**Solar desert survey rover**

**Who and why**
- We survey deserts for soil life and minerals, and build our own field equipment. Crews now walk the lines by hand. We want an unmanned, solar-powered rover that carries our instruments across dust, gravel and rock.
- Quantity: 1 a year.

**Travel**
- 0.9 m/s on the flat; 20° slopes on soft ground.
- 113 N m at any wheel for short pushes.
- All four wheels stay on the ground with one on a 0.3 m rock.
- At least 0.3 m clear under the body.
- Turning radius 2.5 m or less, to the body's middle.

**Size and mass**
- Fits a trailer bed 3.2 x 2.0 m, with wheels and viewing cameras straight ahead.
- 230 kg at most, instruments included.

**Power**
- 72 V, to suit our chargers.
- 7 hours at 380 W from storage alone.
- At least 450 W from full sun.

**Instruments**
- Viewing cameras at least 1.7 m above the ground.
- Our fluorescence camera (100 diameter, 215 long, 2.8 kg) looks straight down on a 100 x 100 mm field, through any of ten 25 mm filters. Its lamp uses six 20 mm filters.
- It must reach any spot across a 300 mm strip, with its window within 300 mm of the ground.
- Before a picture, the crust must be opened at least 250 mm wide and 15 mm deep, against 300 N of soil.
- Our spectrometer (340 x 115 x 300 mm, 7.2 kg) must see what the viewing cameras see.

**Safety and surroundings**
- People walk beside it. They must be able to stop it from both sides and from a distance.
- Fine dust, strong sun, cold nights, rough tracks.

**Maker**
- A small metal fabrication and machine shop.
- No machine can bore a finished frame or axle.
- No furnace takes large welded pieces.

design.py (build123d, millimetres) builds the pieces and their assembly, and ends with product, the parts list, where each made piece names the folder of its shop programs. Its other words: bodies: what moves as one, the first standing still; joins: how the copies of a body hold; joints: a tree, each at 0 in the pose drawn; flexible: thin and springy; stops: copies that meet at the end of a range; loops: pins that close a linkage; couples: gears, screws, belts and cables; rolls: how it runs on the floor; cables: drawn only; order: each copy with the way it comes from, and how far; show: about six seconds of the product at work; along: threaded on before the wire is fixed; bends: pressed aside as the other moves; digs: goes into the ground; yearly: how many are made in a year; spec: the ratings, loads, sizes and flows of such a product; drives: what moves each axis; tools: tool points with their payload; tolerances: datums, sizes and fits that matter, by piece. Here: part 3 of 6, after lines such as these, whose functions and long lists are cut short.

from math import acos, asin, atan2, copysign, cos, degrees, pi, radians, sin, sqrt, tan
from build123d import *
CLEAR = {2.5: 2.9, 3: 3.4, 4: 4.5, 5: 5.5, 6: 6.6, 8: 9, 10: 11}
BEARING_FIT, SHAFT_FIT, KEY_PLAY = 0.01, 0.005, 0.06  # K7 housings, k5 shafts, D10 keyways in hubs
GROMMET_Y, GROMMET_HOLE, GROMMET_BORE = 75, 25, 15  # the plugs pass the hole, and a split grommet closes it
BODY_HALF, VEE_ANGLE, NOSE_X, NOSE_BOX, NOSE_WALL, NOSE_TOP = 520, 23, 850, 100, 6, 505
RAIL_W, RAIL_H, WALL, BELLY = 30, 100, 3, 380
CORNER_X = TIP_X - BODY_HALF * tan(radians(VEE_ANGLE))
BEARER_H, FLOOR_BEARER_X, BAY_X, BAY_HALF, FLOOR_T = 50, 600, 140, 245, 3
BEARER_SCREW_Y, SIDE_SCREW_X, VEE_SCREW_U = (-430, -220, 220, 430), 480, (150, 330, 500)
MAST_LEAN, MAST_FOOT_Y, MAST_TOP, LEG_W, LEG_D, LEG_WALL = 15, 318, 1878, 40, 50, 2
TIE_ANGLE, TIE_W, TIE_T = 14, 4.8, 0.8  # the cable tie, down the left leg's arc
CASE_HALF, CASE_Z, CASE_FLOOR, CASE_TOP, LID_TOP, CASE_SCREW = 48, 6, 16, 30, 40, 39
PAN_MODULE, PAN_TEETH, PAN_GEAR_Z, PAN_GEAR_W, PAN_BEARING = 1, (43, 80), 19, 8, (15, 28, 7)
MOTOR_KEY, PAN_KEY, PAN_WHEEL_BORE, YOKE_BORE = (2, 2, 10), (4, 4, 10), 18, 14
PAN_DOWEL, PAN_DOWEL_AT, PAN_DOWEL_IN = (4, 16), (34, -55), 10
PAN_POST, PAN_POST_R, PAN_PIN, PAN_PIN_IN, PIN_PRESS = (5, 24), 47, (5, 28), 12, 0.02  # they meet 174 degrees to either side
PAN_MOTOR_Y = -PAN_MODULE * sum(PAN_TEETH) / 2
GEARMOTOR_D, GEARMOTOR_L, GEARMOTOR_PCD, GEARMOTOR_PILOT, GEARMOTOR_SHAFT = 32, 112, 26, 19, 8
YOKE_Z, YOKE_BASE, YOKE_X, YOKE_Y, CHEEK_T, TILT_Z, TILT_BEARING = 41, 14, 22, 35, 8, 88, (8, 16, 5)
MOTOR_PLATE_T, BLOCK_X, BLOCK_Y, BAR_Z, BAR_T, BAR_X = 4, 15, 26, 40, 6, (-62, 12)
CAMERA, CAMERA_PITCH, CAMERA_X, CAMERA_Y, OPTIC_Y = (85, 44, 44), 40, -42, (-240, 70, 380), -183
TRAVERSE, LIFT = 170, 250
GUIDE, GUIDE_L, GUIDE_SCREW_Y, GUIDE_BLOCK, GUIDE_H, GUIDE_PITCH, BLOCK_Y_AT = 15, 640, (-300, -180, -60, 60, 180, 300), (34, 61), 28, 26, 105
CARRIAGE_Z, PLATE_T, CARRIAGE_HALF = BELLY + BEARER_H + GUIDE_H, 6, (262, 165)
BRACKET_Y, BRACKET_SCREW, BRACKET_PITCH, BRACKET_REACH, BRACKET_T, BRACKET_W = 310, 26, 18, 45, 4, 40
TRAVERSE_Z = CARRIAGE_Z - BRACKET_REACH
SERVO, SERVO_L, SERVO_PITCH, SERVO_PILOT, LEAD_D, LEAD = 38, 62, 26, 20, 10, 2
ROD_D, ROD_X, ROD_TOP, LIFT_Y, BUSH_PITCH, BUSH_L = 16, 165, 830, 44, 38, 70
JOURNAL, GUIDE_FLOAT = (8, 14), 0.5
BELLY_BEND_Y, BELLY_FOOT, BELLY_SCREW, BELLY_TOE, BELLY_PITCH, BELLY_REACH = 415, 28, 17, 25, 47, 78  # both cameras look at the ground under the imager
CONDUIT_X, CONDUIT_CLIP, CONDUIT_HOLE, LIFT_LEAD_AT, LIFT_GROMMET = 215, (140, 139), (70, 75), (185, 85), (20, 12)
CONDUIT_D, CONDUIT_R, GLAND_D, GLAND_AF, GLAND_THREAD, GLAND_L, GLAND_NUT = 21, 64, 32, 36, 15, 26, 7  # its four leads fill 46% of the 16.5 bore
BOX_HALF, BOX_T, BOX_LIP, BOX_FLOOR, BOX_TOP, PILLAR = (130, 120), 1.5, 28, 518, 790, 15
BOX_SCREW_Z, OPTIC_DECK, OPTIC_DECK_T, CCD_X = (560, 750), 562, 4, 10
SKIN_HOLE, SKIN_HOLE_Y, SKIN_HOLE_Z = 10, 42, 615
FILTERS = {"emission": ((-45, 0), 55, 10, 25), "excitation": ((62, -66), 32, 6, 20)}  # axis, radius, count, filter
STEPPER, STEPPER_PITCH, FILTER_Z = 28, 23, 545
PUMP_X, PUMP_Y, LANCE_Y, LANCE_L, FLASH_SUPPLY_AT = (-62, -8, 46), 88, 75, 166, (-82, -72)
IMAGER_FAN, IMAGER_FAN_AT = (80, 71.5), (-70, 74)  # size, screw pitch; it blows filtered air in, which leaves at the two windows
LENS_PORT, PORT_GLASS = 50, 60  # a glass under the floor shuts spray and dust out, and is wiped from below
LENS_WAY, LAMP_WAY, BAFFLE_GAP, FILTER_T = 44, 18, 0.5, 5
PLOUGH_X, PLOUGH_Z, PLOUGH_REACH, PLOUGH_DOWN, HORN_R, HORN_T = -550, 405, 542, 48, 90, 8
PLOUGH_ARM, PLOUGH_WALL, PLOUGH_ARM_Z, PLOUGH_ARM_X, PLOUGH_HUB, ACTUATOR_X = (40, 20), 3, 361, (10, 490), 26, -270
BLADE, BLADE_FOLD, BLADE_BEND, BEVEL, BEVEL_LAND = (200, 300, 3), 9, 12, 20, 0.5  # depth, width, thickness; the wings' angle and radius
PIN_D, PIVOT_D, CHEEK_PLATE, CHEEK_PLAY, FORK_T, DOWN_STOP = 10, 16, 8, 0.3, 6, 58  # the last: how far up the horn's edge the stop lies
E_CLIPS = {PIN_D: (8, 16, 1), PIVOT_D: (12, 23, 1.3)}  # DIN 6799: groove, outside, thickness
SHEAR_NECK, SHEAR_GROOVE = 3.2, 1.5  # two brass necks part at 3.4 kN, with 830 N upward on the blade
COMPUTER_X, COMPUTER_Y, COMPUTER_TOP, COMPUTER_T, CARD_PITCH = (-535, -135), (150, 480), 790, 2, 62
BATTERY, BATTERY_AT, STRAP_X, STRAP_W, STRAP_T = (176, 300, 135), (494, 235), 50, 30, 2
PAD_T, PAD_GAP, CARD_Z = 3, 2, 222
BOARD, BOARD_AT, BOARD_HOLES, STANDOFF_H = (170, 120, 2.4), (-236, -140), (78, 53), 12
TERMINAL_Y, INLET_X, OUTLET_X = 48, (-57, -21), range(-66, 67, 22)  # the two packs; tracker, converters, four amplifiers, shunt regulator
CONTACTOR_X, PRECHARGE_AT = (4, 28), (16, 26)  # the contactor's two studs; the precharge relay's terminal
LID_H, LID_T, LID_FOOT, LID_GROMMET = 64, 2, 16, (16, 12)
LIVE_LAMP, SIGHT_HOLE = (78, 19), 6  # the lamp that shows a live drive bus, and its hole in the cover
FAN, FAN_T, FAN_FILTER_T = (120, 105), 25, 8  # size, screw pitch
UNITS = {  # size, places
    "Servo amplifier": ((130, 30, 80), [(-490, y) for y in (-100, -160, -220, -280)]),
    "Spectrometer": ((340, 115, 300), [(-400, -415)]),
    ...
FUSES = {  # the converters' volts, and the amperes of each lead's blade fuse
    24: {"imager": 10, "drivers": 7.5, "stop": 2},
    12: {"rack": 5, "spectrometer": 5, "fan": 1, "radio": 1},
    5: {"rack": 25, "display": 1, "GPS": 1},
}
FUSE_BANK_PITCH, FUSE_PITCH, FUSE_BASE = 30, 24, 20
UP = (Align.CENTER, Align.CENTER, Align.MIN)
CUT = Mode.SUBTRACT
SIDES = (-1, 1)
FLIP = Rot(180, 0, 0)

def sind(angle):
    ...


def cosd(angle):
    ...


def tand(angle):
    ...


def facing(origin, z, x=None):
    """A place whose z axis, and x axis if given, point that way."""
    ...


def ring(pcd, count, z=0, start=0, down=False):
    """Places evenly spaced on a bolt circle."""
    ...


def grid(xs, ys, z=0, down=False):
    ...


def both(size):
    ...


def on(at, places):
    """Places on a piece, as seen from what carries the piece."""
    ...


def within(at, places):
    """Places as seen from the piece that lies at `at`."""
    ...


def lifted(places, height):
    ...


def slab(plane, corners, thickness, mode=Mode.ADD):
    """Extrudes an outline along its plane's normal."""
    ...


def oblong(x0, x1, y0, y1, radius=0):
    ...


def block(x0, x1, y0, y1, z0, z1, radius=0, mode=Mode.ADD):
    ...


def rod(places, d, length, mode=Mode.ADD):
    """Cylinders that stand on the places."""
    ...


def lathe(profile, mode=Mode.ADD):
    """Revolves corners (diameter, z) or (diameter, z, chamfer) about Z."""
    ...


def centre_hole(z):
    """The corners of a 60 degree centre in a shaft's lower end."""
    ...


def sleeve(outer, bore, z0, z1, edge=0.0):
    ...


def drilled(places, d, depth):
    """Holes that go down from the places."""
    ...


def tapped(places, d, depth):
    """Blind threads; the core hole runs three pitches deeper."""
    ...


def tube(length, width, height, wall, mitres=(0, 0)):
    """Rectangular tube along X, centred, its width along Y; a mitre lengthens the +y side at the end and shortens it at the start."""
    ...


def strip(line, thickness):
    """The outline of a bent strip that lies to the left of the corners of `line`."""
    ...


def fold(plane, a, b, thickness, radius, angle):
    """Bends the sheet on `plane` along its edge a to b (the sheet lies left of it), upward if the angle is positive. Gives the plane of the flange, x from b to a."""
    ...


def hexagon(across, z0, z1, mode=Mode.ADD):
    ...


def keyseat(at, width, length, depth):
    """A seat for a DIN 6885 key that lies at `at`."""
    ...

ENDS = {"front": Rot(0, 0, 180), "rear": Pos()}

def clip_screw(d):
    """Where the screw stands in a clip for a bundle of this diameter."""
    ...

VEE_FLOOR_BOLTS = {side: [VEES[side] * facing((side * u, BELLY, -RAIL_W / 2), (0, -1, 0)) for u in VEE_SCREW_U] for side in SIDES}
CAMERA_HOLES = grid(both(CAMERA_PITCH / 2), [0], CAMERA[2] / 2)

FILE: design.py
def make_mast_tie():
    x, y = LEG_D / 2, LEG_W / 2
    with BuildPart() as tie:
        block(*both(x + TIE_T), *both(y + TIE_T), *both(TIE_W / 2), TIE_T)
        block(-x - 6, -x, -y, 7 - y, *both(TIE_W / 2 + 1.5))
        block(*both(x), *both(y), -TIE_W, TIE_W, mode=CUT)
    return tie.part


CASE_BOLTS = grid(both(CASE_SCREW), both(CASE_SCREW), LID_TOP)
CASE_OUTLINE = [(-CASE_HALF, CASE_HALF, 8), (-CASE_HALF, -CASE_HALF, 8), (-26, PAN_MOTOR_Y - 28, 16), (26, PAN_MOTOR_Y - 28, 16), (CASE_HALF, -CASE_HALF, 8), (CASE_HALF, CASE_HALF, 8)]
GEARMOTOR_HOLES = ring(GEARMOTOR_PCD, 4, 0, 45)
PAN_MOTOR = Pos(0, PAN_MOTOR_Y, CASE_Z)
PAN_RECESS = CASE_Z + 5
MOTOR_KEYSEAT = facing((0, GEARMOTOR_SHAFT / 2 - 1.2, PAN_GEAR_Z + PAN_GEAR_W / 2 - CASE_Z), (0, 1, 0), (0, 0, 1))
PAN_KEYSEATS = [facing((d / 2 - 2.5, 0, z + PAN_KEY[2] / 2), (1, 0, 0), (0, 0, 1)) for d, z in ((PAN_WHEEL_BORE, PAN_GEAR_Z + 0.5), (YOKE_BORE, YOKE_Z + 1.5))]
MOTOR_KEYWAY = {"type": "keyway", "w": MOTOR_KEY[0] + KEY_PLAY, "to": GEARMOTOR_SHAFT / 2 + 1}
WHEEL_KEYWAY, YOKE_KEYWAY = ({"type": "keyway", "w": PAN_KEY[0] + KEY_PLAY, "to": d / 2 + 1.8} for d in (PAN_WHEEL_BORE, YOKE_BORE))
GEAR_KEYWAYS = (MOTOR_KEYWAY, WHEEL_KEYWAY)


def make_mast_cap():
    with BuildPart() as cap:
        notch = -PAN_MOTOR_Y - GEARMOTOR_D / 2 - 1.5
        slab(Plane.XY, [(-CASE_HALF, CASE_HALF, 8), (-CASE_HALF, -CASE_HALF, 8), (-20, -CASE_HALF), (-16, -notch), (16, -notch), (20, -CASE_HALF), (CASE_HALF, -CASE_HALF, 8), (CASE_HALF, CASE_HALF, 8)], CASE_Z)
        drilled(CASE_BOLTS, 4, LID_TOP)
    return cap.part


# ---- Head


def gear_outline(teeth):
    """Involute teeth, 20 degrees, with 0.1 of backlash."""
    pitch_r = PAN_MODULE * teeth / 2
    base, root, tip = pitch_r * cosd(20), pitch_r - 1.25 * PAN_MODULE, pitch_r + PAN_MODULE

    def half(r):
        a = acos(min(1, base / r))
        return degrees((pi * PAN_MODULE / 2 - 0.1) / (2 * pitch_r) + tand(20) - radians(20) - tan(a) + a)

    radii = (root, pitch_r - 0.45 * PAN_MODULE, pitch_r + 0.25 * PAN_MODULE, tip)
    flank = [(r, -half(r)) for r in radii] + [(r, half(r)) for r in radii[::-1]]
    return [(r * cosd(360 * k / teeth + a), r * sind(360 * k / teeth + a)) for k in range(teeth) for r, a in flank]


def make_pan_gear(which, bore):
    with BuildPart() as gear:
        with BuildSketch():
            Polygon(*gear_outline(PAN_TEETH[which]), align=None)
        extrude(amount=PAN_GEAR_W)
        Hole(bore / 2)
        block(0, GEAR_KEYWAYS[which]["to"], *both(GEAR_KEYWAYS[which]["w"] / 2), 0, PAN_GEAR_W, mode=CUT)
    return gear.part


PAN_CAVITIES = [(y, PAN_MODULE * teeth + 6) for y, teeth in zip((PAN_MOTOR_Y, 0), PAN_TEETH)]
PAN_SEAT, PAN_SEAT_Z = PAN_BEARING[1] - BEARING_FIT, CASE_FLOOR - PAN_BEARING[2]
PAN_DOWELS = grid(both(PAN_DOWEL_AT[0]), PAN_DOWEL_AT[1:], CASE_TOP)
PAN_POST_AT = Pos(0, -PAN_POST_R, CASE_TOP)
PAN_PIN_AT = facing((0, YOKE_Y, YOKE_Z + YOKE_BASE / 2), (0, 1, 0))


def make_pan_case():
    with BuildPart() as case:
        slab(Plane.XY.offset(CASE_Z), CASE_OUTLINE, CASE_TOP - CASE_Z)
        for y, d in PAN_CAVITIES:
            rod([Pos(0, y, CASE_FLOOR)], d, CASE_TOP, CUT)
        rod([Pos(0, PAN_MOTOR_Y, PAN_RECESS)], 36, CASE_TOP, CUT)
        rod([Pos(0, 0, PAN_SEAT_Z)], PAN_SEAT, CASE_TOP, CUT)
        rod([Pos()], 22, CASE_TOP, CUT)
        rod([PAN_MOTOR], GEARMOTOR_PILOT + 0.1, CASE_TOP, CUT)
        rod(on(PAN_MOTOR, GEARMOTOR_HOLES), CLEAR[3], 10, CUT)
        drilled(PAN_DOWELS, PAN_DOWEL[0] - PIN_PRESS, PAN_DOWEL_IN + 0.7)
        drilled(CASE_BOLTS, CLEAR[4], LID_TOP)
    return case.part


def make_pan_lid():
    with BuildPart() as lid:
        slab(Plane.XY.offset(CASE_TOP), CASE_OUTLINE, LID_TOP - CASE_TOP)
        rod([Pos(0, 0, CASE_TOP)], PAN_SEAT, PAN_BEARING[2], CUT)
        Hole(11)
        rod(PAN_DOWELS, PAN_DOWEL[0], LID_TOP, CUT)
        rod([PAN_POST_AT], PAN_POST[0] - PIN_PRESS, LID_TOP, CUT)
        drilled(CASE_BOLTS, CLEAR[4], LID_TOP)
    return lid.part


YOKE_SET = facing((-YOKE_X, 0, YOKE_Z + YOKE_BASE / 2), (-1, 0, 0))


PAN_SEATS = (PAN_BEARING[0] + SHAFT_FIT, PAN_WHEEL_BORE + 0.04, YOKE_BORE - 0.01)


def make_pan_shaft():
    (seat, wheel, yoke), top = PAN_SEATS, YOKE_Z + YOKE_BASE - 1
    with BuildPart() as shaft:
        lathe([(0, PAN_SEAT_Z), (seat, PAN_SEAT_Z, 0.5), (seat, CASE_FLOOR), (19, CASE_FLOOR), (19, PAN_GEAR_Z), (wheel, PAN_GEAR_Z), (wheel, CASE_TOP, 0.5), (seat, CASE_TOP), (seat, YOKE_Z),
               (yoke, YOKE_Z), (yoke, top, 0.5), (0, top)])
        for place in PAN_KEYSEATS:
            keyseat(place, PAN_KEY[0], PAN_KEY[2], 3.5)
    return shaft.part


TILT_PLATE = facing((0, -YOKE_Y - MOTOR_PLATE_T, TILT_Z), (0, 1, 0), (1, 0, 0))
TILT_SEAT = facing((0, YOKE_Y, TILT_Z), (0, 1, 0))
PLATE_BOLTS = grid(both(YOKE_X - 5), both(YOKE_X - 5), down=True)


def make_motor_plate():
    with BuildPart() as plate:
        block(*both(YOKE_X), *both(YOKE_X), 0, MOTOR_PLATE_T, 3)
        Hole(GEARMOTOR_PILOT / 2 + 0.15)
        rod(GEARMOTOR_HOLES, CLEAR[3], MOTOR_PLATE_T, CUT)
        drilled(PLATE_BOLTS, CLEAR[3], MOTOR_PLATE_T)
    return plate.part


def make_yoke():
    with BuildPart() as yoke:
        block(*both(YOKE_X), *both(YOKE_Y), YOKE_Z, TILT_Z + YOKE_X)
        block(*both(YOKE_X), *both(YOKE_Y - CHEEK_T), YOKE_Z + YOKE_BASE, TILT_Z + YOKE_X, mode=CUT)
        block(0, YOKE_KEYWAY["to"], *both(YOKE_KEYWAY["w"] / 2), YOKE_Z, YOKE_Z + YOKE_BASE, mode=CUT)
        drilled([YOKE_SET], 5, YOKE_X)
        drilled([PAN_PIN_AT], PAN_PIN[0] - PIN_PRESS, PAN_PIN_IN)
        rod([Pos(0, 0, YOKE_Z)], YOKE_BORE, YOKE_BASE, CUT)
        drilled([TILT_SEAT], TILT_BEARING[1] - BEARING_FIT, CHEEK_T)
        rod([TILT_PLATE], 12, MOTOR_PLATE_T + CHEEK_T, CUT)
        rod(on(TILT_PLATE, GEARMOTOR_HOLES), 6.5, MOTOR_PLATE_T + CHEEK_T, CUT)
        drilled(on(TILT_PLATE, PLATE_BOLTS), 3, MOTOR_PLATE_T + CHEEK_T)
    return yoke.part


BAR_BOLTS = grid([0], both(14), BAR_Z + BAR_T)
BLOCK_SETS = [facing((-BLOCK_X, y, 0), (-1, 0, 0)) for y in both(BLOCK_Y - 5)]


def make_tilt_block():
    with BuildPart() as hub:
        block(*both(BLOCK_X), *both(BLOCK_Y), -12, BAR_Z)
        drilled([facing((0, BLOCK_Y, 0), (0, 1, 0))], GEARMOTOR_SHAFT, 2 * BLOCK_Y)
        block(*both(MOTOR_KEYWAY["w"] / 2), *both(BLOCK_Y), 0, MOTOR_KEYWAY["to"], mode=CUT)
        drilled(BLOCK_SETS, 4, BLOCK_X)
        tapped(lifted(BAR_BOLTS, -BAR_T), 5, 12)
    return hub.part


HEAD_CAMERAS = [Pos(CAMERA_X, y, BAR_Z - CAMERA[2] / 2) for y in CAMERA_Y]
OPTIC = Pos(CAMERA_X + 20, OPTIC_Y, BAR_Z - 26)
HEAD_BOLTS = [Pos(at.position.X + x, at.position.Y, BAR_Z + BAR_T) for at in (*HEAD_CAMERAS, OPTIC) for x in both(CAMERA_PITCH / 2)]
BAR_END = (CAMERA_Y[0] - 25, CAMERA_Y[2] + 25)


def make_camera_bar():
    slots = [(-125, 62), (-58, 58), (135, 74), (222, 84), (312, 80)]
    with BuildPart() as bar:
        block(BAR_X[0] - 8, BAR_X[1], *BAR_END, BAR_Z, BAR_Z + BAR_T, 5)
        for y, length in slots:
            for x in (-53, -29, -5):
                block(x - 8, x + 8, y - length / 2, y + length / 2, BAR_Z, BAR_Z + BAR_T, 4, CUT)
        drilled(BAR_BOLTS, CLEAR[5], BAR_T)
        drilled(HEAD_BOLTS, CLEAR[3], BAR_T)
    return bar.part


def make_gearmotor():
    with BuildPart() as motor:
        lathe([(0, -GEARMOTOR_L), (30, -GEARMOTOR_L, 1), (30, 18 - GEARMOTOR_L), (26, 18 - GEARMOTOR_L), (26, -44), (GEARMOTOR_D, -44), (GEARMOTOR_D, 0), (GEARMOTOR_PILOT, 0), (GEARMOTOR_PILOT, 2),
               (GEARMOTOR_SHAFT + 0.1, 2), (GEARMOTOR_SHAFT + 0.1, -4), (12, -4), (12, -8), (0, -8)])
        drilled(GEARMOTOR_HOLES, 3, 6)
    return motor.part


def make_gearmotor_shaft():
    with BuildPart() as shaft:
        lathe([(0, -7.95), (11.9, -7.95), (11.9, -4.05), (GEARMOTOR_SHAFT, -4.05), (GEARMOTOR_SHAFT, 23, 0.5), (0, 23)])
        keyseat(MOTOR_KEYSEAT, MOTOR_KEY[0], MOTOR_KEY[2], 2)
    return shaft.part


CAMERA_THREADS = [Rot(a, 0, 0) * hole for a in (-90, 0, 90) for hole in CAMERA_HOLES]


def make_camera():
    """Looks along X."""
    with BuildPart() as camera:
        Box(*CAMERA)
        chamfer(camera.edges().filter_by(Axis.X), 3)
        rod([facing((-CAMERA[0] / 2, 0, 0), (-1, 0, 0))], 14, 22)
        drilled(CAMERA_THREADS, 3, 8)
    return camera.part


def make_lens():
    with BuildPart() as lens:
        lathe([(0, 0), (26, 0), (26, 10), (33, 10), (33, 24), (29, 24), (29, 31), (34, 31), (34, 42), (29, 42), (26, 37), (0, 39)])
    return lens.part


def make_camera_foot():
    with BuildPart() as foot:
        lathe([(0, 0), (34, 0), (34, -11, 1), (26, -11), (26, -8), (0, -8)])
    return foot.part


def make_spectrometer_optic():
    with BuildPart() as optic:
        rod([facing((-25, 0, 0), (1, 0, 0))], 50, 130)
        block(-25, 30, -8, 8, 15, 26)
        drilled([facing((105, 0, 0), (1, 0, 0))], 42, 8)
        rod([facing((-25, 0, 0), (-1, 0, 0))], 10, 16)
        drilled(lifted(CAMERA_HOLES, 4), 3, 8)
    return optic.part


def make_set_screw(d, length):
    with BuildPart() as screw:
        lathe([(0, -length), (d, -length, d / 8), (d, 0), (0, 0)])
        hexagon(d / 2, -d / 2, 0, CUT)
    return screw.part


# ---- Imager slides
BAY = Pos(BAY_X, 0, 0)
GUIDE_TOP = BELLY + BEARER_H
GUIDE_HOLES = grid(both(GUIDE_PITCH / 2), both(GUIDE_PITCH / 2), GUIDE_H)
GUIDE_BLOCKS = grid(both(BAY_HALF), both(BLOCK_Y_AT), GUIDE_TOP)
SERVO_HOLES = grid(both(SERVO_PITCH / 2), both(SERVO_PITCH / 2))[::3]
TRAVERSE_X = RAIL_W / 2 - BAY_HALF + BRACKET_REACH
BRACKET_BOLTS = [facing((BRACKET_T - BRACKET_REACH, y, BRACKET_SCREW), (1, 0, 0)) for y in both(BRACKET_PITCH / 2)]
END_BRACKETS = [facing((TRAVERSE_X, side * BRACKET_Y, TRAVERSE_Z), (0, side, 0), (1, 0, 0)) for side in SIDES]
NUT_BRACKET = facing((TRAVERSE_X, 10, TRAVERSE_Z), (0, 1, 0), (0, 0, -1))
CAMERA_BRACKETS = [facing((BAY_HALF - RAIL_W / 2, side * BELLY_BEND_Y, TRAVERSE_Z), (-1, 0, 0), (0, -side, 0)) for side in SIDES]
BELLY_BOLTS = grid([-BELLY_SCREW], both(BRACKET_PITCH / 2), BRACKET_T)
BELLY_FLANGE = Pos(0, 0, 2 * BRACKET_T) * Rot(0, -BELLY_TOE, 0) * Pos(0, 0, -2 * BRACKET_T)
BELLY_SEATS = [BELLY_FLANGE * Pos(BELLY_REACH, side * CAMERA_PITCH / 2 * sind(BELLY_PITCH)) * Rot(0, 0, -side * BELLY_PITCH) for side in SIDES]
BELLY_HOLES = grid(both(CAMERA_PITCH / 2), [0])
BELLY_CAMERAS = [seat * Pos(0, 0, BRACKET_T + CAMERA[2] / 2) * Rot(-90 * side, 0, 0) for seat, side in zip(BELLY_SEATS, SIDES)]

CARRIAGE_CLIPS = [Pos(CONDUIT_X, 0, PLATE_T), Pos(*CONDUIT_CLIP, PLATE_T) * Rot(0, 0, 90)]
LIFT_AXIS = Pos(ROD_X, LIFT_Y, 0)
BUSH_HOLES = grid([0], both(BUSH_PITCH / 2))
PILLARS = grid(both(BOX_HALF[0] - BOX_T - 2 - PILLAR / 2), both(BOX_HALF[1] - BOX_T - PILLAR / 2))
SENSOR_AT = Pos(ROD_X - 55, 0, 0)


def make_guide_rail():
    with BuildPart() as rail:
        block(*both(GUIDE / 2), *both(GUIDE_L / 2), 0, GUIDE)
        with Locations(*[(side * GUIDE / 2, 0, 8) for side in SIDES]):
            Box(3, GUIDE_L, 4, mode=CUT)
        for side in SIDES:
            block(*both(GUIDE / 2), side * (TRAVERSE + BLOCK_Y_AT + GUIDE_BLOCK[1] / 2), side * GUIDE_L / 2, GUIDE, GUIDE + 8)
        drilled(grid([0], GUIDE_SCREW_Y, GUIDE), CLEAR[4], GUIDE)
        drilled(grid([0], GUIDE_SCREW_Y, GUIDE), 7.5, 5)
    return rail.part


def make_guide_block(play):
    half, gap = GUIDE_BLOCK[0] / 2, GUIDE / 2 + play
    side = [(half, 4), (gap, 4), (gap, 6.05), (gap - 1.5, 6.05), (gap - 1.5, 9.95), (gap, 9.95), (gap, GUIDE + 0.05)]
    with BuildPart() as carriage:
        slab(Plane.XZ.offset(-GUIDE_BLOCK[1] / 2), [(half, GUIDE_H), *side, *[(-x, z) for x, z in side[::-1]], (-half, GUIDE_H)], GUIDE_BLOCK[1])
        drilled(GUIDE_HOLES, 4, 7)
    return carriage.part


def make_slide_bracket():
    """Its face lies on z = 0, round the screw's axis."""
    half, heel = BRACKET_W / 2, 2 * BRACKET_T - BRACKET_REACH
    with BuildPart() as bracket:
        slab(Plane.XY, [(heel, -half), (half, -half, 4), (half, half, 4), (heel, half)], BRACKET_T)
        foot = fold(Plane.XY, (heel, half), (heel, -half), BRACKET_T, BRACKET_T, 90)
        slab(foot, [(0, 0), (BRACKET_W, 0), (BRACKET_W, BRACKET_SCREW, 3), (0, BRACKET_SCREW, 3)], BRACKET_T)
        drilled(BRACKET_BOLTS, CLEAR[4], BRACKET_T)
        rod([Pos()], SERVO_PILOT + 0.3, BRACKET_T, CUT)
        rod(SERVO_HOLES, CLEAR[3], BRACKET_T, CUT)
    return bracket.part


def make_camera_bracket():
    """Its foot lies on z = 0. The bend turns the camera inward and the holes tip it down; the third hole is for the other side."""
    half, wing = BRACKET_W / 2, CAMERA_PITCH * sind(BELLY_PITCH) + 7
    with BuildPart() as bracket:
        slab(Plane.XY, [(-BELLY_FOOT, -half, 4), (0, -half), (0, half), (-BELLY_FOOT, half, 4)], BRACKET_T)
        fold(Plane.XY, (0, -half), (0, half), BRACKET_T, BRACKET_T, BELLY_TOE)
        edge = [(0, half), (20, half, 20), (BELLY_REACH - 24, wing, 10), (BELLY_REACH, wing, 10), (BELLY_REACH + 24, 10, 10)]
        slab(Plane(BELLY_FLANGE), edge + [(x, -y, *r) for x, y, *r in edge[::-1]], BRACKET_T)
        drilled(BELLY_BOLTS, CLEAR[4], BRACKET_T)
        rod([seat * hole for seat in BELLY_SEATS for hole in BELLY_HOLES][:-1], CLEAR[3], BRACKET_T, CUT)
    return bracket.part


def servo(length):
    """Its face lies on z = 0, and the screw points along z."""
    block(*both(SERVO / 2), *both(SERVO / 2), -length, 0, 4)
    rod([Pos()], SERVO_PILOT, 2)
    lathe([(0, 2), (LEAD_D + 0.1, 2), (LEAD_D + 0.1, -4), (14, -4), (14, -8), (0, -8)], CUT)
    drilled(SERVO_HOLES, 3, 8)


def make_slide_motor(brake):
    with BuildPart() as motor:
        servo(SERVO_L)
        if brake:
            rod([Pos(0, 0, -SERVO_L - 24)], SERVO - 2, 24)
    return motor.part


def make_lead_screw(length):
    """Its plain journal reaches right through the far bearing."""
    d, shoulder = JOURNAL[0], length - JOURNAL[1]
    with BuildPart() as screw:
        lathe([(0, -7.95), (13.9, -7.95), (13.9, -4.05), (LEAD_D, -4.05), (LEAD_D, shoulder, 0.5), (d, shoulder), (d, length, 0.8), (0, length)])
    return screw.part


def make_flanged_sleeve(bore, length):
    with BuildPart() as nut:
        block(-17, 17, -17, 17, 0, 6, 4)
        rod([Pos(0, 0, -length)], SERVO_PILOT, length)
        Hole(bore / 2 + 0.04)
        rod(SERVO_HOLES, 3, 6, CUT)
    return nut.part


def make_carriage():
    x, y = CARRIAGE_HALF
    with BuildPart() as plate:
        block(-x, x, -y, y, 0, PLATE_T, 10)
        block(*both(BOX_HALF[0] + 6), *both(BOX_HALF[1] + 6), 0, PLATE_T, 6, CUT)
        rod([Pos(at.position.X, at.position.Y) * Pos(h.position.X, h.position.Y) for at in GUIDE_BLOCKS for h in GUIDE_HOLES], CLEAR[4], PLATE_T, CUT)
        rod(grid(both(ROD_X), [0]), CLEAR[6], PLATE_T, CUT)
        rod([LIFT_AXIS], SERVO_PILOT + 0.3, PLATE_T, CUT)
        rod(on(LIFT_AXIS, SERVO_HOLES), CLEAR[3], PLATE_T, CUT)
        drilled(on(Pos(0, 0, -CARRIAGE_Z) * NUT_BRACKET, BRACKET_BOLTS), 4, BRACKET_T + PLATE_T)
        drilled([clip * clip_screw(CONDUIT_D) for clip in CARRIAGE_CLIPS], 5, PLATE_T)
        rod([Pos(*LIFT_LEAD_AT)], LIFT_GROMMET[0], PLATE_T, CUT)
    return plate.part


def make_lift_rod():
    length = ROD_TOP - CARRIAGE_Z - PLATE_T
    with BuildPart() as shaft:
        Cylinder(ROD_D / 2, length, align=UP)
        tapped([Pos(0, 0, length), FLIP], 6, 12)
    return shaft.part


def make_lift_bridge():
    with BuildPart() as bridge:
        slab(Plane.XY, [(-ROD_X - 18, -18, 10), (ROD_X + 24, -18, 10), (ROD_X + 24, LIFT_Y + 24, 10), (ROD_X - 30, LIFT_Y + 24, 10), (ROD_X - 70, 18, 30), (-ROD_X - 18, 18, 10)], PLATE_T)
        rod(grid(both(ROD_X), [0]), CLEAR[6], PLATE_T, CUT)
        rod([LIFT_AXIS], SERVO_PILOT + 0.3, PLATE_T, CUT)
        rod(on(LIFT_AXIS, SERVO_HOLES), CLEAR[3], PLATE_T, CUT)
        rod([SENSOR_AT], 8, PLATE_T, CUT)
    return bridge.part


def make_home_sensor():
    with BuildPart() as sensor:
        lathe([(0, -32), (8, -32, 0.5), (8, 16), (6, 16), (6, 20), (0, 20)])
    return sensor.part


def make_stop_sleeve():
    """Stops the imager 2 short of its home sensor."""
    with BuildPart() as stop:
        sleeve(ROD_D + 8, ROD_D + 0.1, BOX_TOP + PLATE_T - ROD_TOP, 0, 0.4)
    return stop.part


def make_lift_bush():
    with BuildPart() as bush:
        block(-16, 16, -24, 24, -6, 0, 10)
        rod([Pos(0, 0, -BUSH_L)], 28, BUSH_L)
        Hole(ROD_D / 2 + 0.02)
        drilled(BUSH_HOLES, CLEAR[4], 6)
    return bush.part


# ---- Imager
CCD_HOLES = ring(70, 4, 0, 45)
DECK_POSTS = [Pos(-110, 60), Pos(100, 85), Pos(-8, -100), Pos(112, -12)]
STEPPER_HOLES = grid(both(STEPPER_PITCH / 2), both(STEPPER_PITCH / 2))[::3]
LAMP_AT = Pos(FILTERS["excitation"][0][0] + FILTERS["excitation"][1], FILTERS["excitation"][0][1])
FILTER_SET = facing((0, -7.5, 8.5), (0, -1, 0))
FOOT_HOLES = grid([0], both(12), down=True)
LAMP_HOLES = grid([0], both(21), down=True)
LANCES = grid([CCD_X], both(LANCE_Y))
LANCE_HOLES = grid(both(27), [0])
LANCE_BOLTS = [at * hole for at in LANCES for hole in LANCE_HOLES]
LIGHT_HOLES = on(Pos(CCD_X, 0), ring(84, 2, 0, 45))
DECK_UNITS = [*on(Pos(*FLASH_SUPPLY_AT), FOOT_HOLES), *[Pos(x, PUMP_Y) * hole for x in PUMP_X for hole in FOOT_HOLES], *on(LAMP_AT, LAMP_HOLES)]
BAFFLE_Z = FILTER_Z + FILTER_T + BAFFLE_GAP - OPTIC_DECK


def fan_holes(fan):
    return grid(both(fan[1] / 2), both(fan[1] / 2))


def make_imager_top():
    x, y = BOX_HALF
    with BuildPart() as plate:
        slab(Plane.XY, [(-x, -y), (x, -y), (ROD_X + 25, -28, 10), (ROD_X + 25, LIFT_Y + 24, 10), (x, y), (-x, y), (-ROD_X - 22, 28, 10), (-ROD_X - 22, -28, 10)], PLATE_T)
        rod(grid(both(ROD_X), [0]), ROD_D + 2, PLATE_T, CUT)
        rod([Pos(side * ROD_X, 0) * hole for side in SIDES for hole in BUSH_HOLES], 4, PLATE_T, CUT)
        rod([LIFT_AXIS], SERVO_PILOT + 0.3, PLATE_T, CUT)
        rod(on(LIFT_AXIS, SERVO_HOLES), CLEAR[3], PLATE_T, CUT)
        rod(PILLARS, CLEAR[5], PLATE_T, CUT)
        rod(on(Pos(CCD_X, 0), CCD_HOLES), CLEAR[4], PLATE_T, CUT)
        rod([Pos(*CONDUIT_HOLE)], GLAND_D + 0.4, PLATE_T, CUT)
        rod([Pos(*IMAGER_FAN_AT)], IMAGER_FAN[0] - 6, PLATE_T, CUT)
        rod(on(Pos(*IMAGER_FAN_AT), fan_holes(IMAGER_FAN)), CLEAR[4], PLATE_T, CUT)
    return plate.part


def make_conduit_gland():
    """Grips the conduit's moving end; it hangs inside the box, to leave room for the loop above."""
    with BuildPart() as gland:
        lathe([(0, -GLAND_L), (GLAND_AF - 2, -GLAND_L, 3), (GLAND_AF - 2, 0), (GLAND_D, 0), (GLAND_D, GLAND_THREAD, 1), (0, GLAND_THREAD)])
        hexagon(GLAND_AF, -5, 0)
        hexagon(GLAND_AF, 6 - GLAND_L, -8)
        Hole(CONDUIT_D / 2)
    return gland.part


def make_imager_pillar():
    foot = BOX_FLOOR + OPTIC_DECK_T
    with BuildPart() as pillar:
        block(*both(PILLAR / 2), *both(PILLAR / 2), foot, BOX_TOP)
        tapped([Pos(0, 0, BOX_TOP), Pos(0, 0, foot) * FLIP], 5, 14)
        drilled([facing((0, PILLAR / 2, z), (0, 1, 0)) for z in BOX_SCREW_Z], 4, PILLAR)
    return pillar.part


def make_imager_floor():
    t = OPTIC_DECK_T
    with BuildPart() as floor:
        block(*both(BOX_HALF[0] - 3), *both(BOX_HALF[1] - 2), 0, t, 3)
        rod([Pos(CCD_X, 0)], LENS_PORT, t, CUT)
        rod([LAMP_AT], 12.5, t, CUT)
        rod(PILLARS, CLEAR[5], t, CUT)
        rod(DECK_POSTS + LIGHT_HOLES, CLEAR[4], t, CUT)
        rod(LANCE_BOLTS, 4, t, CUT)
        for at in LANCES:
            block(at.position.X - 15, at.position.X + 15, at.position.Y - 4, at.position.Y + 4, 0, t, 3, CUT)
    return floor.part


def make_optical_deck():
    t = OPTIC_DECK_T
    with BuildPart() as deck:
        block(-124, 124, -101, 101, 0, t, 6)
        block(-100, 105, -112, 112, 0, t, 6)
        rod([Pos(CCD_X, 0)], LENS_WAY, t, CUT)
        rod([LAMP_AT], LAMP_WAY, t, CUT)
        rod([Pos(90, 45)], 22, t, CUT)  # hose way
        rod(DECK_POSTS, CLEAR[4], t, CUT)
        drilled(DECK_UNITS, CLEAR[4], t)
        for axis, *_ in FILTERS.values():
            rod([Pos(*axis)], 22.3, t, CUT)
            rod(on(Pos(*axis), STEPPER_HOLES), CLEAR[2.5], t, CUT)
    return deck.part


def make_lens_baffle():
    """From just above the emission wheel up round the lens, so that light reaches the camera only through a filter."""
    spigot, throat, t = LENS_WAY - 0.1, FILTERS["emission"][3] - 1, OPTIC_DECK_T
    with BuildPart() as baffle:
        lathe([(throat, BAFFLE_Z), (spigot, BAFFLE_Z, 0.5), (spigot, t), (56, t), (56, 23, 0.5), (51, 23, 0.5), (51, 11), (40, 11), (40, BAFFLE_Z + 2), (throat, BAFFLE_Z + 2)])
    return baffle.part


def make_lamp_baffle():
    """From the lamp down to just above the excitation wheel."""
    spigot = LAMP_WAY - 0.1
    with BuildPart() as baffle:
        lathe([(14, BAFFLE_Z), (28, BAFFLE_Z, 0.5), (28, 0), (spigot, 0), (spigot, OPTIC_DECK_T, 0.3), (14, OPTIC_DECK_T)])
    return baffle.part


def make_imager_skin():
    """Half of the box: x across, y up, z inward. Its lower edge leans in."""
    x, leg = BOX_HALF[0] - 2 * BOX_T, BOX_HALF[1] - 2 * BOX_T - 0.5
    low = BOX_FLOOR - 4
    with BuildPart() as skin:
        slab(Plane.XY, oblong(-x, x, low, BOX_TOP), BOX_T)
        lip = fold(Plane.XY, (3 - x, low), (x - 3, low), BOX_T, BOX_T, 20)
        slab(lip, [(0, 0), (2 * x - 6, 0), (2 * x - 13, BOX_LIP), (7, BOX_LIP)], BOX_T)
        for side in SIDES:
            wall = fold(Plane.XY, *[(side * x, low), (side * x, BOX_TOP)][::side], BOX_T, BOX_T, 90)
            slab(wall, oblong(0, BOX_TOP - low, 0, leg), BOX_T)
            edge = BOX_TOP - low if side > 0 else 0
            lip = fold(wall, *[(edge, 3), (edge, leg)][::side], BOX_T, BOX_T, 20)
            slab(lip, [(0, 0), (leg - 3, 0), (leg - 3 - 7 * (side > 0), BOX_LIP), (7 * (side < 0), BOX_LIP)], BOX_T)
        rod(grid(both(PILLARS[-1].position.X), BOX_SCREW_Z), CLEAR[4], BOX_T, CUT)
        block(55, 91, 610, 680, 0, BOX_T, 14, CUT)
        drilled([facing((side * BOX_HALF[0], SKIN_HOLE_Z, BOX_HALF[1] - SKIN_HOLE_Y), (side, 0, 0)) for side in SIDES], SKIN_HOLE, BOX_T)
    return skin.part


def make_filter_wheel(which):
    _, radius, count, glass = FILTERS[which]
    with BuildPart() as wheel:
        lathe([(5, 0), (2 * radius + glass + 8, 0, 0.5), (2 * radius + glass + 8, FILTER_T, 0.5), (14, FILTER_T), (14, 12, 0.5), (5, 12)])
        drilled([FILTER_SET], 3, 7)
        drilled(ring(2 * radius, count, FILTER_T), glass - 3, FILTER_T)
        drilled(ring(2 * radius, count, FILTER_T), glass + 0.2, 3)
    return wheel.part


def make_filter(d):
    with BuildPart() as glass:
        Cylinder(d / 2, 3, align=UP)
    return glass.part


def make_stepper():
    with BuildPart() as motor:
        block(*both(STEPPER / 2), *both(STEPPER / 2), 0, 40, 2)
        lathe([(0, -2), (22, -2), (22, 0), (0, 0)])
        lathe([(0, -2), (5.1, -2), (5.1, 4), (16, 4), (16, 30), (0, 30)], CUT)
        rod(STEPPER_HOLES, 2.5, 5, CUT)
    return motor.part


def make_stepper_rotor():
    with BuildPart() as rotor:
        lathe([(0, -20), (5, -20, 0.4), (5, 4.05), (15.8, 4.05), (15.8, 29.95), (0, 29.95)])
    return rotor.part


def make_imager_camera():
    fins = [corner for z in range(-20, -70, -10) for corner in ((100, z), (84, z), (84, z - 5), (100, z - 5))]
    with BuildPart() as camera:
        lathe([(0, 0), (100, 0), *fins, (100, -150, 3), (36, -150), (36, -165), (50, -165), (50, -215), (42, -215), (40, -210), (0, -212)])
        drilled(CCD_HOLES, 4, 10)
    return camera.part


def make_flash_lamp():
    with BuildPart() as lamp:
        block(-14, 14, -27, 27, 0, 10, 5)
        lathe([(0, 10), (28, 10), (28, 55), (44, 60), (44, 130, 2), (0, 130)])
        drilled([FLIP], 16, 8)
        drilled(LAMP_HOLES, 4, 8)
    return lamp.part


def make_flash_supply():
    with BuildPart() as supply:
        block(-35, 35, -25, 25, 0, 150, 2)
        rod([facing((x, -26, z), (0, 1, 0)) for x in range(-24, 25, 16) for z in range(20, 140, 22)], 9, 3, CUT)
        drilled(FOOT_HOLES, 4, 8)
    return supply.part


def make_dosing_pump():
    with BuildPart() as pump:
        block(-16, 16, -18, 18, 0, 40, 3)
        lathe([(0, 40), (22, 40), (22, 50), (46, 62), (46, 160, 4), (0, 160)])
        drilled(FOOT_HOLES, 4, 8)
    return pump.part


def make_spray_lance():
    with BuildPart() as lance:
        block(-33, 33, -8, 8, -8, 0, 3)
        rod(grid((-10, 0, 10), [0], 12 - LANCE_L), 4, LANCE_L - 4)
        block(-22, 22, -8, 8, -LANCE_L, 12 - LANCE_L, 2)
        drilled(LANCE_HOLES, CLEAR[4], 8)
    return lance.part


def make_fibre_bundle():
    inlet, middle = LAMP_AT.position, Vector(CCD_X, 0)
    with BuildPart() as light:
        rod([Pos(CCD_X, 0, -12)], 98, 12)
        rod([facing(middle + (0, 0, -6.5), inlet - middle)], 11, (inlet - middle).length)
        rod([LAMP_AT * Pos(0, 0, -13)], 12, 13 + FILTER_Z - BOX_FLOOR - 3)
        rod([Pos(CCD_X, 0, -13)], 66, 13, CUT)
        rod(on(Pos(CCD_X, 0), ring(82, 4, -22)), 12, 10)
        drilled(LIGHT_HOLES, 4, 8)
    return light.part


def make_standoff(d, across, length):
    with BuildPart() as standoff:
        hexagon(across, 0, length)
        Hole(d / 2)
    return standoff.part


# ---- Plough
PLOUGH = Pos(PLOUGH_X, 0, PLOUGH_Z)
HORN = Vector(-HORN_R * sind(PLOUGH_DOWN / 2), 0, HORN_R * cosd(PLOUGH_DOWN / 2))
ACTUATOR_L, STROKE = ACTUATOR_X - PLOUGH_X - HORN.X, -2 * HORN.X
CHEEK_GAP, FORK_GAP = PLOUGH_ARM[0] + 1, HORN_T + 1
CHEEK_SPAN, FORK_SPAN, CHEEK_HOLES = CHEEK_GAP + 2 * CHEEK_PLATE, FORK_GAP + 2 * FORK_T, (PIVOT_D + CHEEK_PLAY, PIN_D + CHEEK_PLAY)
PLOUGH_CHEEKS = [facing((0, y, 0), (0, -1, 0), (1, 0, 0)) for y in (-CHEEK_GAP / 2, CHEEK_SPAN / 2)]
ARM_TOP = PLOUGH_ARM_Z + PLOUGH_ARM[1] / 2 - PLOUGH_Z
HORN_EDGE = Vector(24, 14), Vector(HORN.X + 11, HORN.Z + 14)
HORN_WAY = (HORN_EDGE[1] - HORN_EDGE[0]).normalized()
STOP_PIN = (HORN_EDGE[0] + HORN_WAY * DOWN_STOP + HORN_WAY.rotate(Axis.Z, -90) * (PIVOT_D / 2 + 0.05)).rotate(Axis.Z, -PLOUGH_DOWN)
WINGS = {side: Pos(0, side * PLOUGH_ARM[0] / 2, -BLADE_BEND) * Rot(-side * BLADE_FOLD, 0, 0) * Pos(0, 0, BLADE_BEND) for side in SIDES}
WING_L = round((BLADE[1] / 2 - WINGS[1].position.Y) / cosd(BLADE_FOLD))
WING_SWEEP = sind(BLADE_FOLD) / tand(PLOUGH_DOWN)  # keeps the edge level in the ground
BLADE_EDGES = [(Pos(), Vector(0, 1)), *[(WINGS[side], Vector(-side * WING_SWEEP, 1).normalized()) for side in SIDES]]


def make_plough_cheek():
    """The soil draws the blade down until the horn lies on a pin in the low ears, so the cut doesn't load the actuator."""
    x0, x1, top, ear = RAIL_W / 2 - FLOOR_BEARER_X, BAY_X - BAY_HALF - RAIL_W / 2, BELLY + BEARER_H, PLOUGH_Z + HORN.Z
    x, z = PLOUGH_X + STOP_PIN.X, PLOUGH_Z + STOP_PIN.Y
    with BuildPart() as cheek:
        slab(Plane.XY, [(x0, BELLY), (x1, BELLY), (x1, top), (ACTUATOR_X + 70, top, 20), (ACTUATOR_X + 15, ear + 14, 10), (ACTUATOR_X - 14, ear + 14, 10), (ACTUATOR_X - 50, top, 20),
                        (x + 80, top, 20), (x + 22, z + 20, 10), (x - 16, z + 20, 10), (x - 50, top, 20), (x0, top)], CHEEK_PLATE)
        rod([Pos(PLOUGH_X, PLOUGH_Z), Pos(x, z)], CHEEK_HOLES[0], CHEEK_PLATE, CUT)
        rod([Pos(ACTUATOR_X, ear)], CHEEK_HOLES[1], CHEEK_PLATE, CUT)
    return cheek.part


def make_plough_horn():
    with BuildPart() as horn:
        slab(Plane.XY, [(14, ARM_TOP), (85, ARM_TOP), (85, ARM_TOP + 8), (HORN_EDGE[0].X, HORN_EDGE[0].Y, 20), (HORN_EDGE[1].X, HORN_EDGE[1].Y, 11), (HORN.X - 17, HORN.Z + 11, 11), (-22, -12, 16)], HORN_T)
        rod([Pos()], PLOUGH_HUB + 0.2, HORN_T, CUT)
        rod([Pos(HORN.X, HORN.Z)], PIN_D + 0.1, HORN_T, CUT)
    return horn.part


def make_plough_hub():
    """Fills the gap between the cheeks, so that a stone at the blade's corner loads them in their own planes."""
    with BuildPart() as hub:
        lathe([(PIVOT_D + 0.1, -PLOUGH_ARM[0] / 2), (PLOUGH_HUB, -PLOUGH_ARM[0] / 2, 0.5), (PLOUGH_HUB, PLOUGH_ARM[0] / 2, 0.5), (PIVOT_D + 0.1, PLOUGH_ARM[0] / 2)])
    return hub.part


def make_plough_arm():
    with BuildPart() as arm:
        tube(PLOUGH_ARM_X[1] - PLOUGH_ARM_X[0], *PLOUGH_ARM, PLOUGH_WALL)
    return arm.part


def make_plough_blade(ground=True):
    """A vee mouldboard: it stands 130 above the ground, and its wings shed the spoil to both sides."""
    (depth, width, t), half = BLADE, PLOUGH_ARM[0] / 2
    with BuildPart() as blade:
        block(-depth, 0, -half, half, 0, t)
        for side in SIDES:
            fold(Plane.XY, *[(0, side * half), (-depth, side * half)][::side], t, BLADE_BEND, -BLADE_FOLD)
            slab(Plane(WINGS[side]), [(0, 0), (-WING_SWEEP * WING_L, side * WING_L), (-depth, side * WING_L, 20), (-depth, 0)], t)
        for at, along in BLADE_EDGES if ground else []:
            section = at * facing(along * width, -along, along.rotate(Axis.Z, -90))
            slab(Plane(section), [(0, BEVEL_LAND), (0, t), ((BEVEL_LAND - t) / tand(BEVEL), t)], 2 * width, CUT)
    return blade.part


def make_actuator_body():
    """Its eye lies at the origin, and it reaches along -x."""
    half = PLOUGH_ARM[0] / 2
    with BuildPart() as body:
        rod([facing((0, -half, 0), (0, 1, 0))], 22, 2 * half)
        block(-20, 0, *both(half), -9, 9)
        block(-55, -18, *both(half), -20, 62, 5)
        rod([facing((-55, 0, 0), (-1, 0, 0))], 32, 150)
        rod([facing((-55, 0, 40), (-1, 0, 0))], 38, 85)
        drilled([facing((-205, 0, 0), (-1, 0, 0))], 18.1, 175)
        Cylinder(PIN_D / 2 + 0.05, 2 * half, rotation=(90, 0, 0), mode=CUT)
    return body.part


def make_actuator_rod():
    eye, fork = -ACTUATOR_L, FORK_SPAN / 2
    with BuildPart() as ram:
        rod([facing((eye + 34, 0, 0), (1, 0, 0))], 18, ACTUATOR_L - 34 - 30 - STROKE)
        block(eye - 11, eye + 36, -fork, fork, -11, 11)
        block(eye - 11, eye + 28, *both(FORK_GAP / 2), -11, 11, mode=CUT)
        rod([facing((eye, -fork, 0), (0, 1, 0))], PIN_D + 0.1, 2 * fork, CUT)
    return ram.part


def make_clevis_pin(d, span, necks=()):
    """`necks`: how far below the head it is grooved to shear."""
    grip, end, (groove, _, clip) = span + 0.2, -span - 5, E_CLIPS[d]
    waists = [corner for z in necks for corner in ((d, SHEAR_GROOVE / 2 - z), (SHEAR_NECK, SHEAR_GROOVE / 2 - z), (SHEAR_NECK, -SHEAR_GROOVE / 2 - z), (d, -SHEAR_GROOVE / 2 - z))]
    with BuildPart() as pin:
        lathe([(0, 3), (d + 5, 3, 0.5), (d + 5, 0), (d, 0), *waists, (d, -grip), (groove, -grip), (groove, -grip - clip - 0.05), (d, -grip - clip - 0.05), (d, end, 0.8), *(centre_hole(end)[::-1] if necks else [(0, end)])])
    return pin.part


def make_shear_pin():
    """Parts before the actuator is harmed, and lets the plough ride up over a rock."""
    return make_clevis_pin(PIN_D, FORK_SPAN, (FORK_T, FORK_SPAN - FORK_T))


def make_e_clip(d):
    groove, outer, t = E_CLIPS[d]
    jaw = [(0, 0.42 * groove), (0.375 * groove, 0.42 * groove), (0.56 * outer, 0.375 * outer)]
    with BuildPart() as clip:
        sleeve(outer, groove, 0, t)
        slab(Plane.XY, [(x, -y) for x, y in jaw] + jaw[::-1], t, CUT)
    return clip.part


# ---- Belly and electronics


def base_of(size):
    """Two or four tapped holes in the base of a bought unit."""
    holes = grid(both(size[0] / 2 - 10), both(size[1] / 2 - 10), down=True)
    return holes if size[0] > 200 else holes[::3]


def on_floor(x, y):
    return Pos(x, y, BELLY)


COMPUTER = on_floor(sum(COMPUTER_X) / 2, sum(COMPUTER_Y) / 2)
COMPUTER_L, COMPUTER_W, COMPUTER_H = COMPUTER_X[1] - COMPUTER_X[0], COMPUTER_Y[1] - COMPUTER_Y[0], COMPUTER_TOP - BELLY
COMPUTER_FEET = grid((-170, 0, 170), both(COMPUTER_W / 2 - 18), COMPUTER_T)
RACK, RACK_AT = (210, 270, COMPUTER_H - COMPUTER_T), Pos(COMPUTER_L / 2 - 110, 0)
CARDS = [RACK_AT * Pos(RACK[0] / 2, CARD_PITCH * (k - 1.5), CARD_Z) for k in range(4)]
CARD_HOLES = [facing((0, 0, z), (1, 0, 0)) for z in both(138)]
FAN_AT = RACK_AT * Pos(0, 0, COMPUTER_H)
BATTERIES = [on_floor(BATTERY_AT[0], y) for y in both(BATTERY_AT[1])]
STRAP_FEET = grid([0], both(BATTERY[1] / 2 + 18), STRAP_T)
STRAPS = [at * Pos(x, 0) for at in BATTERIES for x in both(STRAP_X)]
STRAP_STUDS = [at * foot for at in STRAPS for foot in STRAP_FEET]
BOARD_POSTS = on(on_floor(*BOARD_AT), grid(*map(both, BOARD_HOLES)))
BOARD_LID = on_floor(*BOARD_AT)
LID_HALF = BOARD[0] / 2 + 2, BOARD[1] / 2 + 2  # to the bends
LID_FEET = grid(both(LID_HALF[0] + 3 * LID_T + LID_FOOT - 7), both(45), LID_T)
LID_WAYS = grid(INLET_X + CONTACTOR_X, [TERMINAL_Y], LID_H) + grid(OUTLET_X, [-TERMINAL_Y], LID_H) + [Pos(*PRECHARGE_AT, LID_H)]
SENSOR_WAY = Pos(770, 80, BELLY - FLOOR_T)
UNIT_BOLTS = [on_floor(*at) * hole for size, spots in UNITS.values() for at in spots for hole in base_of(size)] + on(COMPUTER * RACK_AT, base_of(RACK))


def floor_bolts(end):
    bearers = (-FLOOR_BEARER_X, BAY_X - BAY_HALF) if end == "front" else (FLOOR_BEARER_X, BAY_X + BAY_HALF)
    edge = VEE_FLOOR_BOLTS[-1] + VEE_FLOOR_BOLTS[1] + grid([SIDE_SCREW_X], both(BODY_HALF - RAIL_W / 2), BELLY, down=True)
    return on(ENDS[end], edge) + grid(bearers, BEARER_SCREW_Y, BELLY, down=True)


def make_floor(end):
    side = -1 if end == "front" else 1
    edge = BAY_X + side * (BAY_HALF - RAIL_W / 2)
    half = [(edge, BODY_HALF - 2, 3), (side * (CORNER_X - 1), BODY_HALF - 2, 5), (side * (NOSE_X - 2), NOSE_BOX / 2, 5)]

    def mine(places):
        return [place for place in places if side * (place.position.X - BAY_X) > 0]

    with BuildPart() as floor:
        slab(Plane.XY.offset(BELLY - FLOOR_T), half + [(x, -y, r) for x, y, r in half[::-1]], FLOOR_T)
        rod(floor_bolts(end), CLEAR[5], FLOOR_T, CUT)
        rod([ENDS[end] * SENSOR_WAY], GROMMET_HOLE, FLOOR_T, CUT)
        rod(mine(UNIT_BOLTS), CLEAR[4], FLOOR_T, CUT)
        if end == "front":
            block(PLOUGH_X - 34, PLOUGH_X + 115, -24, 24, BELLY - FLOOR_T, BELLY, 5, CUT)
            drilled(on(COMPUTER, COMPUTER_FEET) + on(BOARD_LID, LID_FEET), 4, 10)
            drilled(BOARD_POSTS, CLEAR[3], FLOOR_T)
        else:
            drilled(STRAP_STUDS, 5, 10)
    return floor.part


COMPUTER_LIP = [facing((x, -COMPUTER_W / 2 - COMPUTER_T, COMPUTER_H - 16), (0, -1, 0)) for x in (-170, 0, 170)]


def make_computer_box():
    """Foot, louvred wall, top and a lip."""
    half, t = COMPUTER_W / 2, COMPUTER_T
    with BuildPart() as box:
        slab(Plane.YZ.offset(-COMPUTER_L / 2), strip([(half - 27, 0), (half, 0, 2 * t), (half, COMPUTER_H, 2 * t), (-half - t, COMPUTER_H, 2 * t), (-half - t, COMPUTER_H - 24)], t), COMPUTER_L)
        drilled(COMPUTER_FEET, CLEAR[4], t)
        drilled(COMPUTER_LIP, CLEAR[4], t)
        with BuildSketch(Plane.XZ.offset(-half)):
            with Locations(*[(x, 225) for x in range(-168, 169, 24)]):
                SlotOverall(250, 7, rotation=90)
        extrude(amount=t, mode=CUT)
        drilled([FAN_AT], FAN[0] - 6, t)
        drilled(on(FAN_AT, fan_holes(FAN)), CLEAR[4], t)
    return box.part


def make_computer_box_side():
    half, t = COMPUTER_W / 2, COMPUTER_T
    with BuildPart() as side:
        slab(Plane.YZ.offset(-COMPUTER_L / 2), strip([(-half, COMPUTER_H - 6), (-half, 0, 2 * t), (27 - half, 0)], t), COMPUTER_L)
        drilled(COMPUTER_FEET, CLEAR[4], t)
        drilled(COMPUTER_LIP, CLEAR[4], 2 * t)
    return side.part


def make_computer_box_end():
    with BuildPart() as end:
        block(-COMPUTER_W / 2 - COMPUTER_T, COMPUTER_W / 2, 0, COMPUTER_H, 0, COMPUTER_T, 2 * COMPUTER_T)
    return end.part


def make_fan(fan):
    half = fan[0] / 2
    with BuildPart() as frame:
        block(*both(half), *both(half), 0, FAN_T, 4)
        Hole(half - 3)
        rod([Pos()], 0.8 * half, FAN_T)
        with Locations(*ring(1.3 * half, 7, FAN_T / 2)):
            Box(0.65 * half, half / 2, 1.5, rotation=(35, 0, 0))
        rod(fan_holes(fan), 4.3, FAN_T, CUT)
    return frame.part


def make_fan_filter(fan):
    half = fan[0] / 2
    with BuildPart() as grille:  # without the mat under its bars
        block(*both(half), *both(half), 0, FAN_FILTER_T, 4)
        Hole(half - 3)
        for k in range(-3, 4):
            block(k * half / 4 - 1, k * half / 4 + 1, *both(half - 1), FAN_FILTER_T - 2, FAN_FILTER_T)
        rod(fan_holes(fan), 4.3, FAN_FILTER_T, CUT)
    return grille.part


def make_card_rack():
    """The fan blows filtered air in at the top and down between the cards; it leaves low at the back, for the box's louvres."""
    length, width, height = RACK
    with BuildPart() as rack:
        block(*both(length / 2), *both(width / 2), 0, height)
        block(20 - length / 2, length / 2, *both(2 * CARD_PITCH - 2), CARD_Z - 120, CARD_Z + 120, mode=CUT)
        block(-70, 80, *both(width / 2 - 15), 20, height - 14, mode=CUT)
        block(-length / 2, 0, *both(width / 2 - 15), 20, CARD_Z - 130, mode=CUT)
        drilled([Pos(0, 0, height)], FAN[0] - 6, 14)
        drilled(lifted(fan_holes(FAN), height), 4, 12)
        drilled(base_of(RACK), 4, 10)
        drilled(within(RACK_AT, [card * hole for card in CARDS for hole in CARD_HOLES]), 3, 8)
    return rack.part


def make_card(sink):
    with BuildPart() as card:
        block(0, 2.5, *both(CARD_PITCH / 2 - 0.5), -146, 146)
        block(-184, 0, -22, -20.4, -117, 117)
        block(-140, -50, -20.4, sink - 20.4, -20, 70)
        block(-184, -170, -20.4, -8, -110, 110)
        for z in (-80, -30, 20, 70):
            block(2.5, 12, -16, -4, z - 16, z + 16, 2)
        rod(CARD_HOLES, CLEAR[3], 3, CUT)
    return card.part


def make_battery():
    length, width, height = BATTERY
    with BuildPart() as pack:
        Box(length, width, height, align=UP)
        chamfer(pack.edges().filter_by(Axis.X), 3)
        block(*both(STRAP_X - STRAP_W / 2 - 0.5), *both(width / 2 - 10), height, height + 5)  # lies between the straps
        block(-18, 18, -12, 12, height, height + 16, 3)
    return pack.part


def make_battery_strap():
    t = STRAP_T
    half, top = BATTERY[1] / 2 + PAD_GAP + t, BATTERY[2] + PAD_GAP + t
    with BuildPart() as strap:
        slab(Plane.YZ.offset(-STRAP_W / 2), strip([(half + 26, t), (half, t, t), (half, top, 2 * t), (-half, top, 2 * t), (-half, t, t), (-half - 26, t)], t), STRAP_W)
        drilled(STRAP_FEET, CLEAR[5], STRAP_T)
    return strap.part


def make_battery_pad():
    """The strap squeezes it by a third."""
    half, top = BATTERY[1] / 2, BATTERY[2]
    with BuildPart() as pad:
        slab(Plane.YZ.offset(-12.5), strip([(-half, 20), (-half, top, 1.5), (half, top, 1.5), (half, 20)], PAD_T), 25)
    return pad.part


def make_unit(name):
    """A cased unit with a ribbed lid and a socket on top."""
    size = UNITS[name][0]
    length, width, height = size
    with BuildPart() as case:
        block(*both(length / 2), *both(width / 2), 0, height - 10, 3)
        for k in range(1, int(length / 2 // 12)):
            block(-12 * k - 3, -12 * k, *both(width / 2 - 3), height - 10, height - 2)
        block(4, 24, *both(min(width / 2 - 4, 25)), height - 10, height)
        drilled(base_of(size), 4, 10)
    return case.part


def fuse_way(volts, k):
    """Way k in a bank of the fuse box; way 0 is the bank's inlet."""
    return Pos(FUSE_BANK_PITCH * (list(FUSES).index(volts) - 1), FUSE_PITCH * (2 - k), FUSE_BASE)


def make_fuse_box():
    """Three banks, each with an inlet and four fused terminals."""
    size = UNITS["Fuse box"][0]
    with BuildPart() as box:
        block(*both(size[0] / 2), *both(size[1] / 2), 0, FUSE_BASE, 4)
        rod([fuse_way(volts, k) for volts in FUSES for k in range(5)], 12, 6)
        with Locations(*[fuse_way(volts, k) * Pos(11, 0) for volts in FUSES for k in range(1, 5)]):
            Box(5, 19, size[2] - FUSE_BASE, align=UP)
        drilled(base_of(size), 4, 10)
    return box.part


def make_power_board():
    length, width, thickness = BOARD
    with BuildPart() as board:
        block(*both(length / 2), *both(width / 2), 0, thickness)
        rod(grid(*map(both, BOARD_HOLES)), 3.2, thickness, CUT)
    return board.part


def make_board_cover():
    """Keeps fingers, tools and sand off the live board; it is earthed by its feet."""
    (x, y), t = LID_HALF, LID_T
    top, corners = Plane.XY.offset(LID_H - t), oblong(-x, x, -y, y)
    with BuildPart() as cover:
        slab(top, corners, t)
        for a, b in zip(corners, [*corners[1:], corners[0]]):
            width, footed = abs(a[0] - b[0]) + abs(a[1] - b[1]), a[0] == b[0]
            wall, drop = fold(top, a[:2], b[:2], t, t, -90), LID_H - 2 * t - (2 * t if footed else 0.5)
            slab(wall, oblong(0, width, 0, drop), t)
            if footed:
                slab(fold(wall, (width, drop), (0, drop), t, t, 90), [(0, 0), (width, 0), (width, LID_FOOT, 3), (0, LID_FOOT, 3)], t)
        drilled(LID_FEET, CLEAR[4], t)
        drilled(LID_WAYS, LID_GROMMET[0], t)
        drilled([Pos(*LIVE_LAMP, LID_H)], SIGHT_HOLE, t)
    return cover.part


# ---- Where each copy goes, and in which order
PLACES, BODIES, JOINS = {}, {"chassis": []}, []


def xyz(vector):
    return [round(v, 4) for v in Vector(vector)]


def point(at, *local):
    return xyz((at * Pos(*local)).position)


def way(at, *local):
    return xyz((at * Pos(*local)).position - at.position)


def join(kind, these, those):
    JOINS.extend([a, b, kind] for a in these for b in those)

class Stage:
    """A group that is put together on the bench: it places the copies, and keeps their bodies, joins and order."""

    def __init__(self, name, body, at=Pos()):
        self.name, self.body, self.at, self.steps = name, body, at, []

    def add(self, piece, places, body=None):
        copies = []
        for place in places if isinstance(places, list) else [places]:
            PLACES.setdefault(piece, []).append(self.at * place)
            copies.append(f"{piece}-{len(PLACES[piece])}")
        BODIES.setdefault(body or self.body, []).extend(copies)
        return copies

    def step(self, copies, direction, travel):
        last = self.steps[-1] if self.steps else {}
        if last.get("from") == direction and len(copies) == 1 and last["put"][0].rpartition("-")[0] == copies[0].rpartition("-")[0]:
            last["put"] += copies
        else:
            self.steps.append({"put": list(copies), "from": direction, "travel": travel} if self.steps else {"put": list(copies)})

    def put(self, piece, places=Pos(), come=None, travel=60, body=None, **joined):
        """Each copy comes along its own z, or from `come` in the stage's axes."""
        copies = self.add(piece, places, body)
        for copy, place in zip(copies, PLACES[piece][-len(copies):]):
            self.step([copy], way(self.at, *come) if come else way(place, 0, 0, 1), travel)
        for kind, others in joined.items():
            join(kind, copies, others)
        return copies

    def unit(self, parts, place, come=None, travel=60):
        """The parts of one bought unit, {piece: body}, go in together."""
        copies = [self.add(piece, place, body) for piece, body in parts.items()]
        self.step(sum(copies, []), way(self.at, *come) if come else way(self.at * place, 0, 0, 1), travel)
        return copies

    def bearing(self, size, place, come, inner, outer, travel=60):
        return self.unit({f"Bearing {size} inner ring": inner, f"Bearing {size} outer ring": outer}, place, come, travel)

    def screws(self, d, length, places, button=False, body=None, travel=0):
        return self.put(f"{'Button' if button else 'Cap'} screw M{d}x{length}", places, travel=travel or length + 2, body=body)

    def rivet_nuts(self, d, places, wall):
        self.put(f"Rivet nut M{d}", places, travel=16, crimp=wall)

    def path(self, *moves):
        """The last step's way in, from its place outward."""
        self.steps[-1] = {"put": self.steps[-1]["put"], "path": [way(self.at, *move) for move in moves]}

    def fit(self, other, come=(0, 0, 1), travel=60):
        self.steps.append({"group": other.name, "steps": other.steps})
        self.steps.append({"put": ["@" + other.name], "from": way(self.at, *come), "travel": travel} if len(self.steps) > 1 else {"put": ["@" + other.name]})


JOINTS, STOPS, BENDS, LOOPS, COUPLES, DRIVES, WHEELS = [], [], [], [], [], [], []
NOSES, NOSE_STOPS = {}, {}
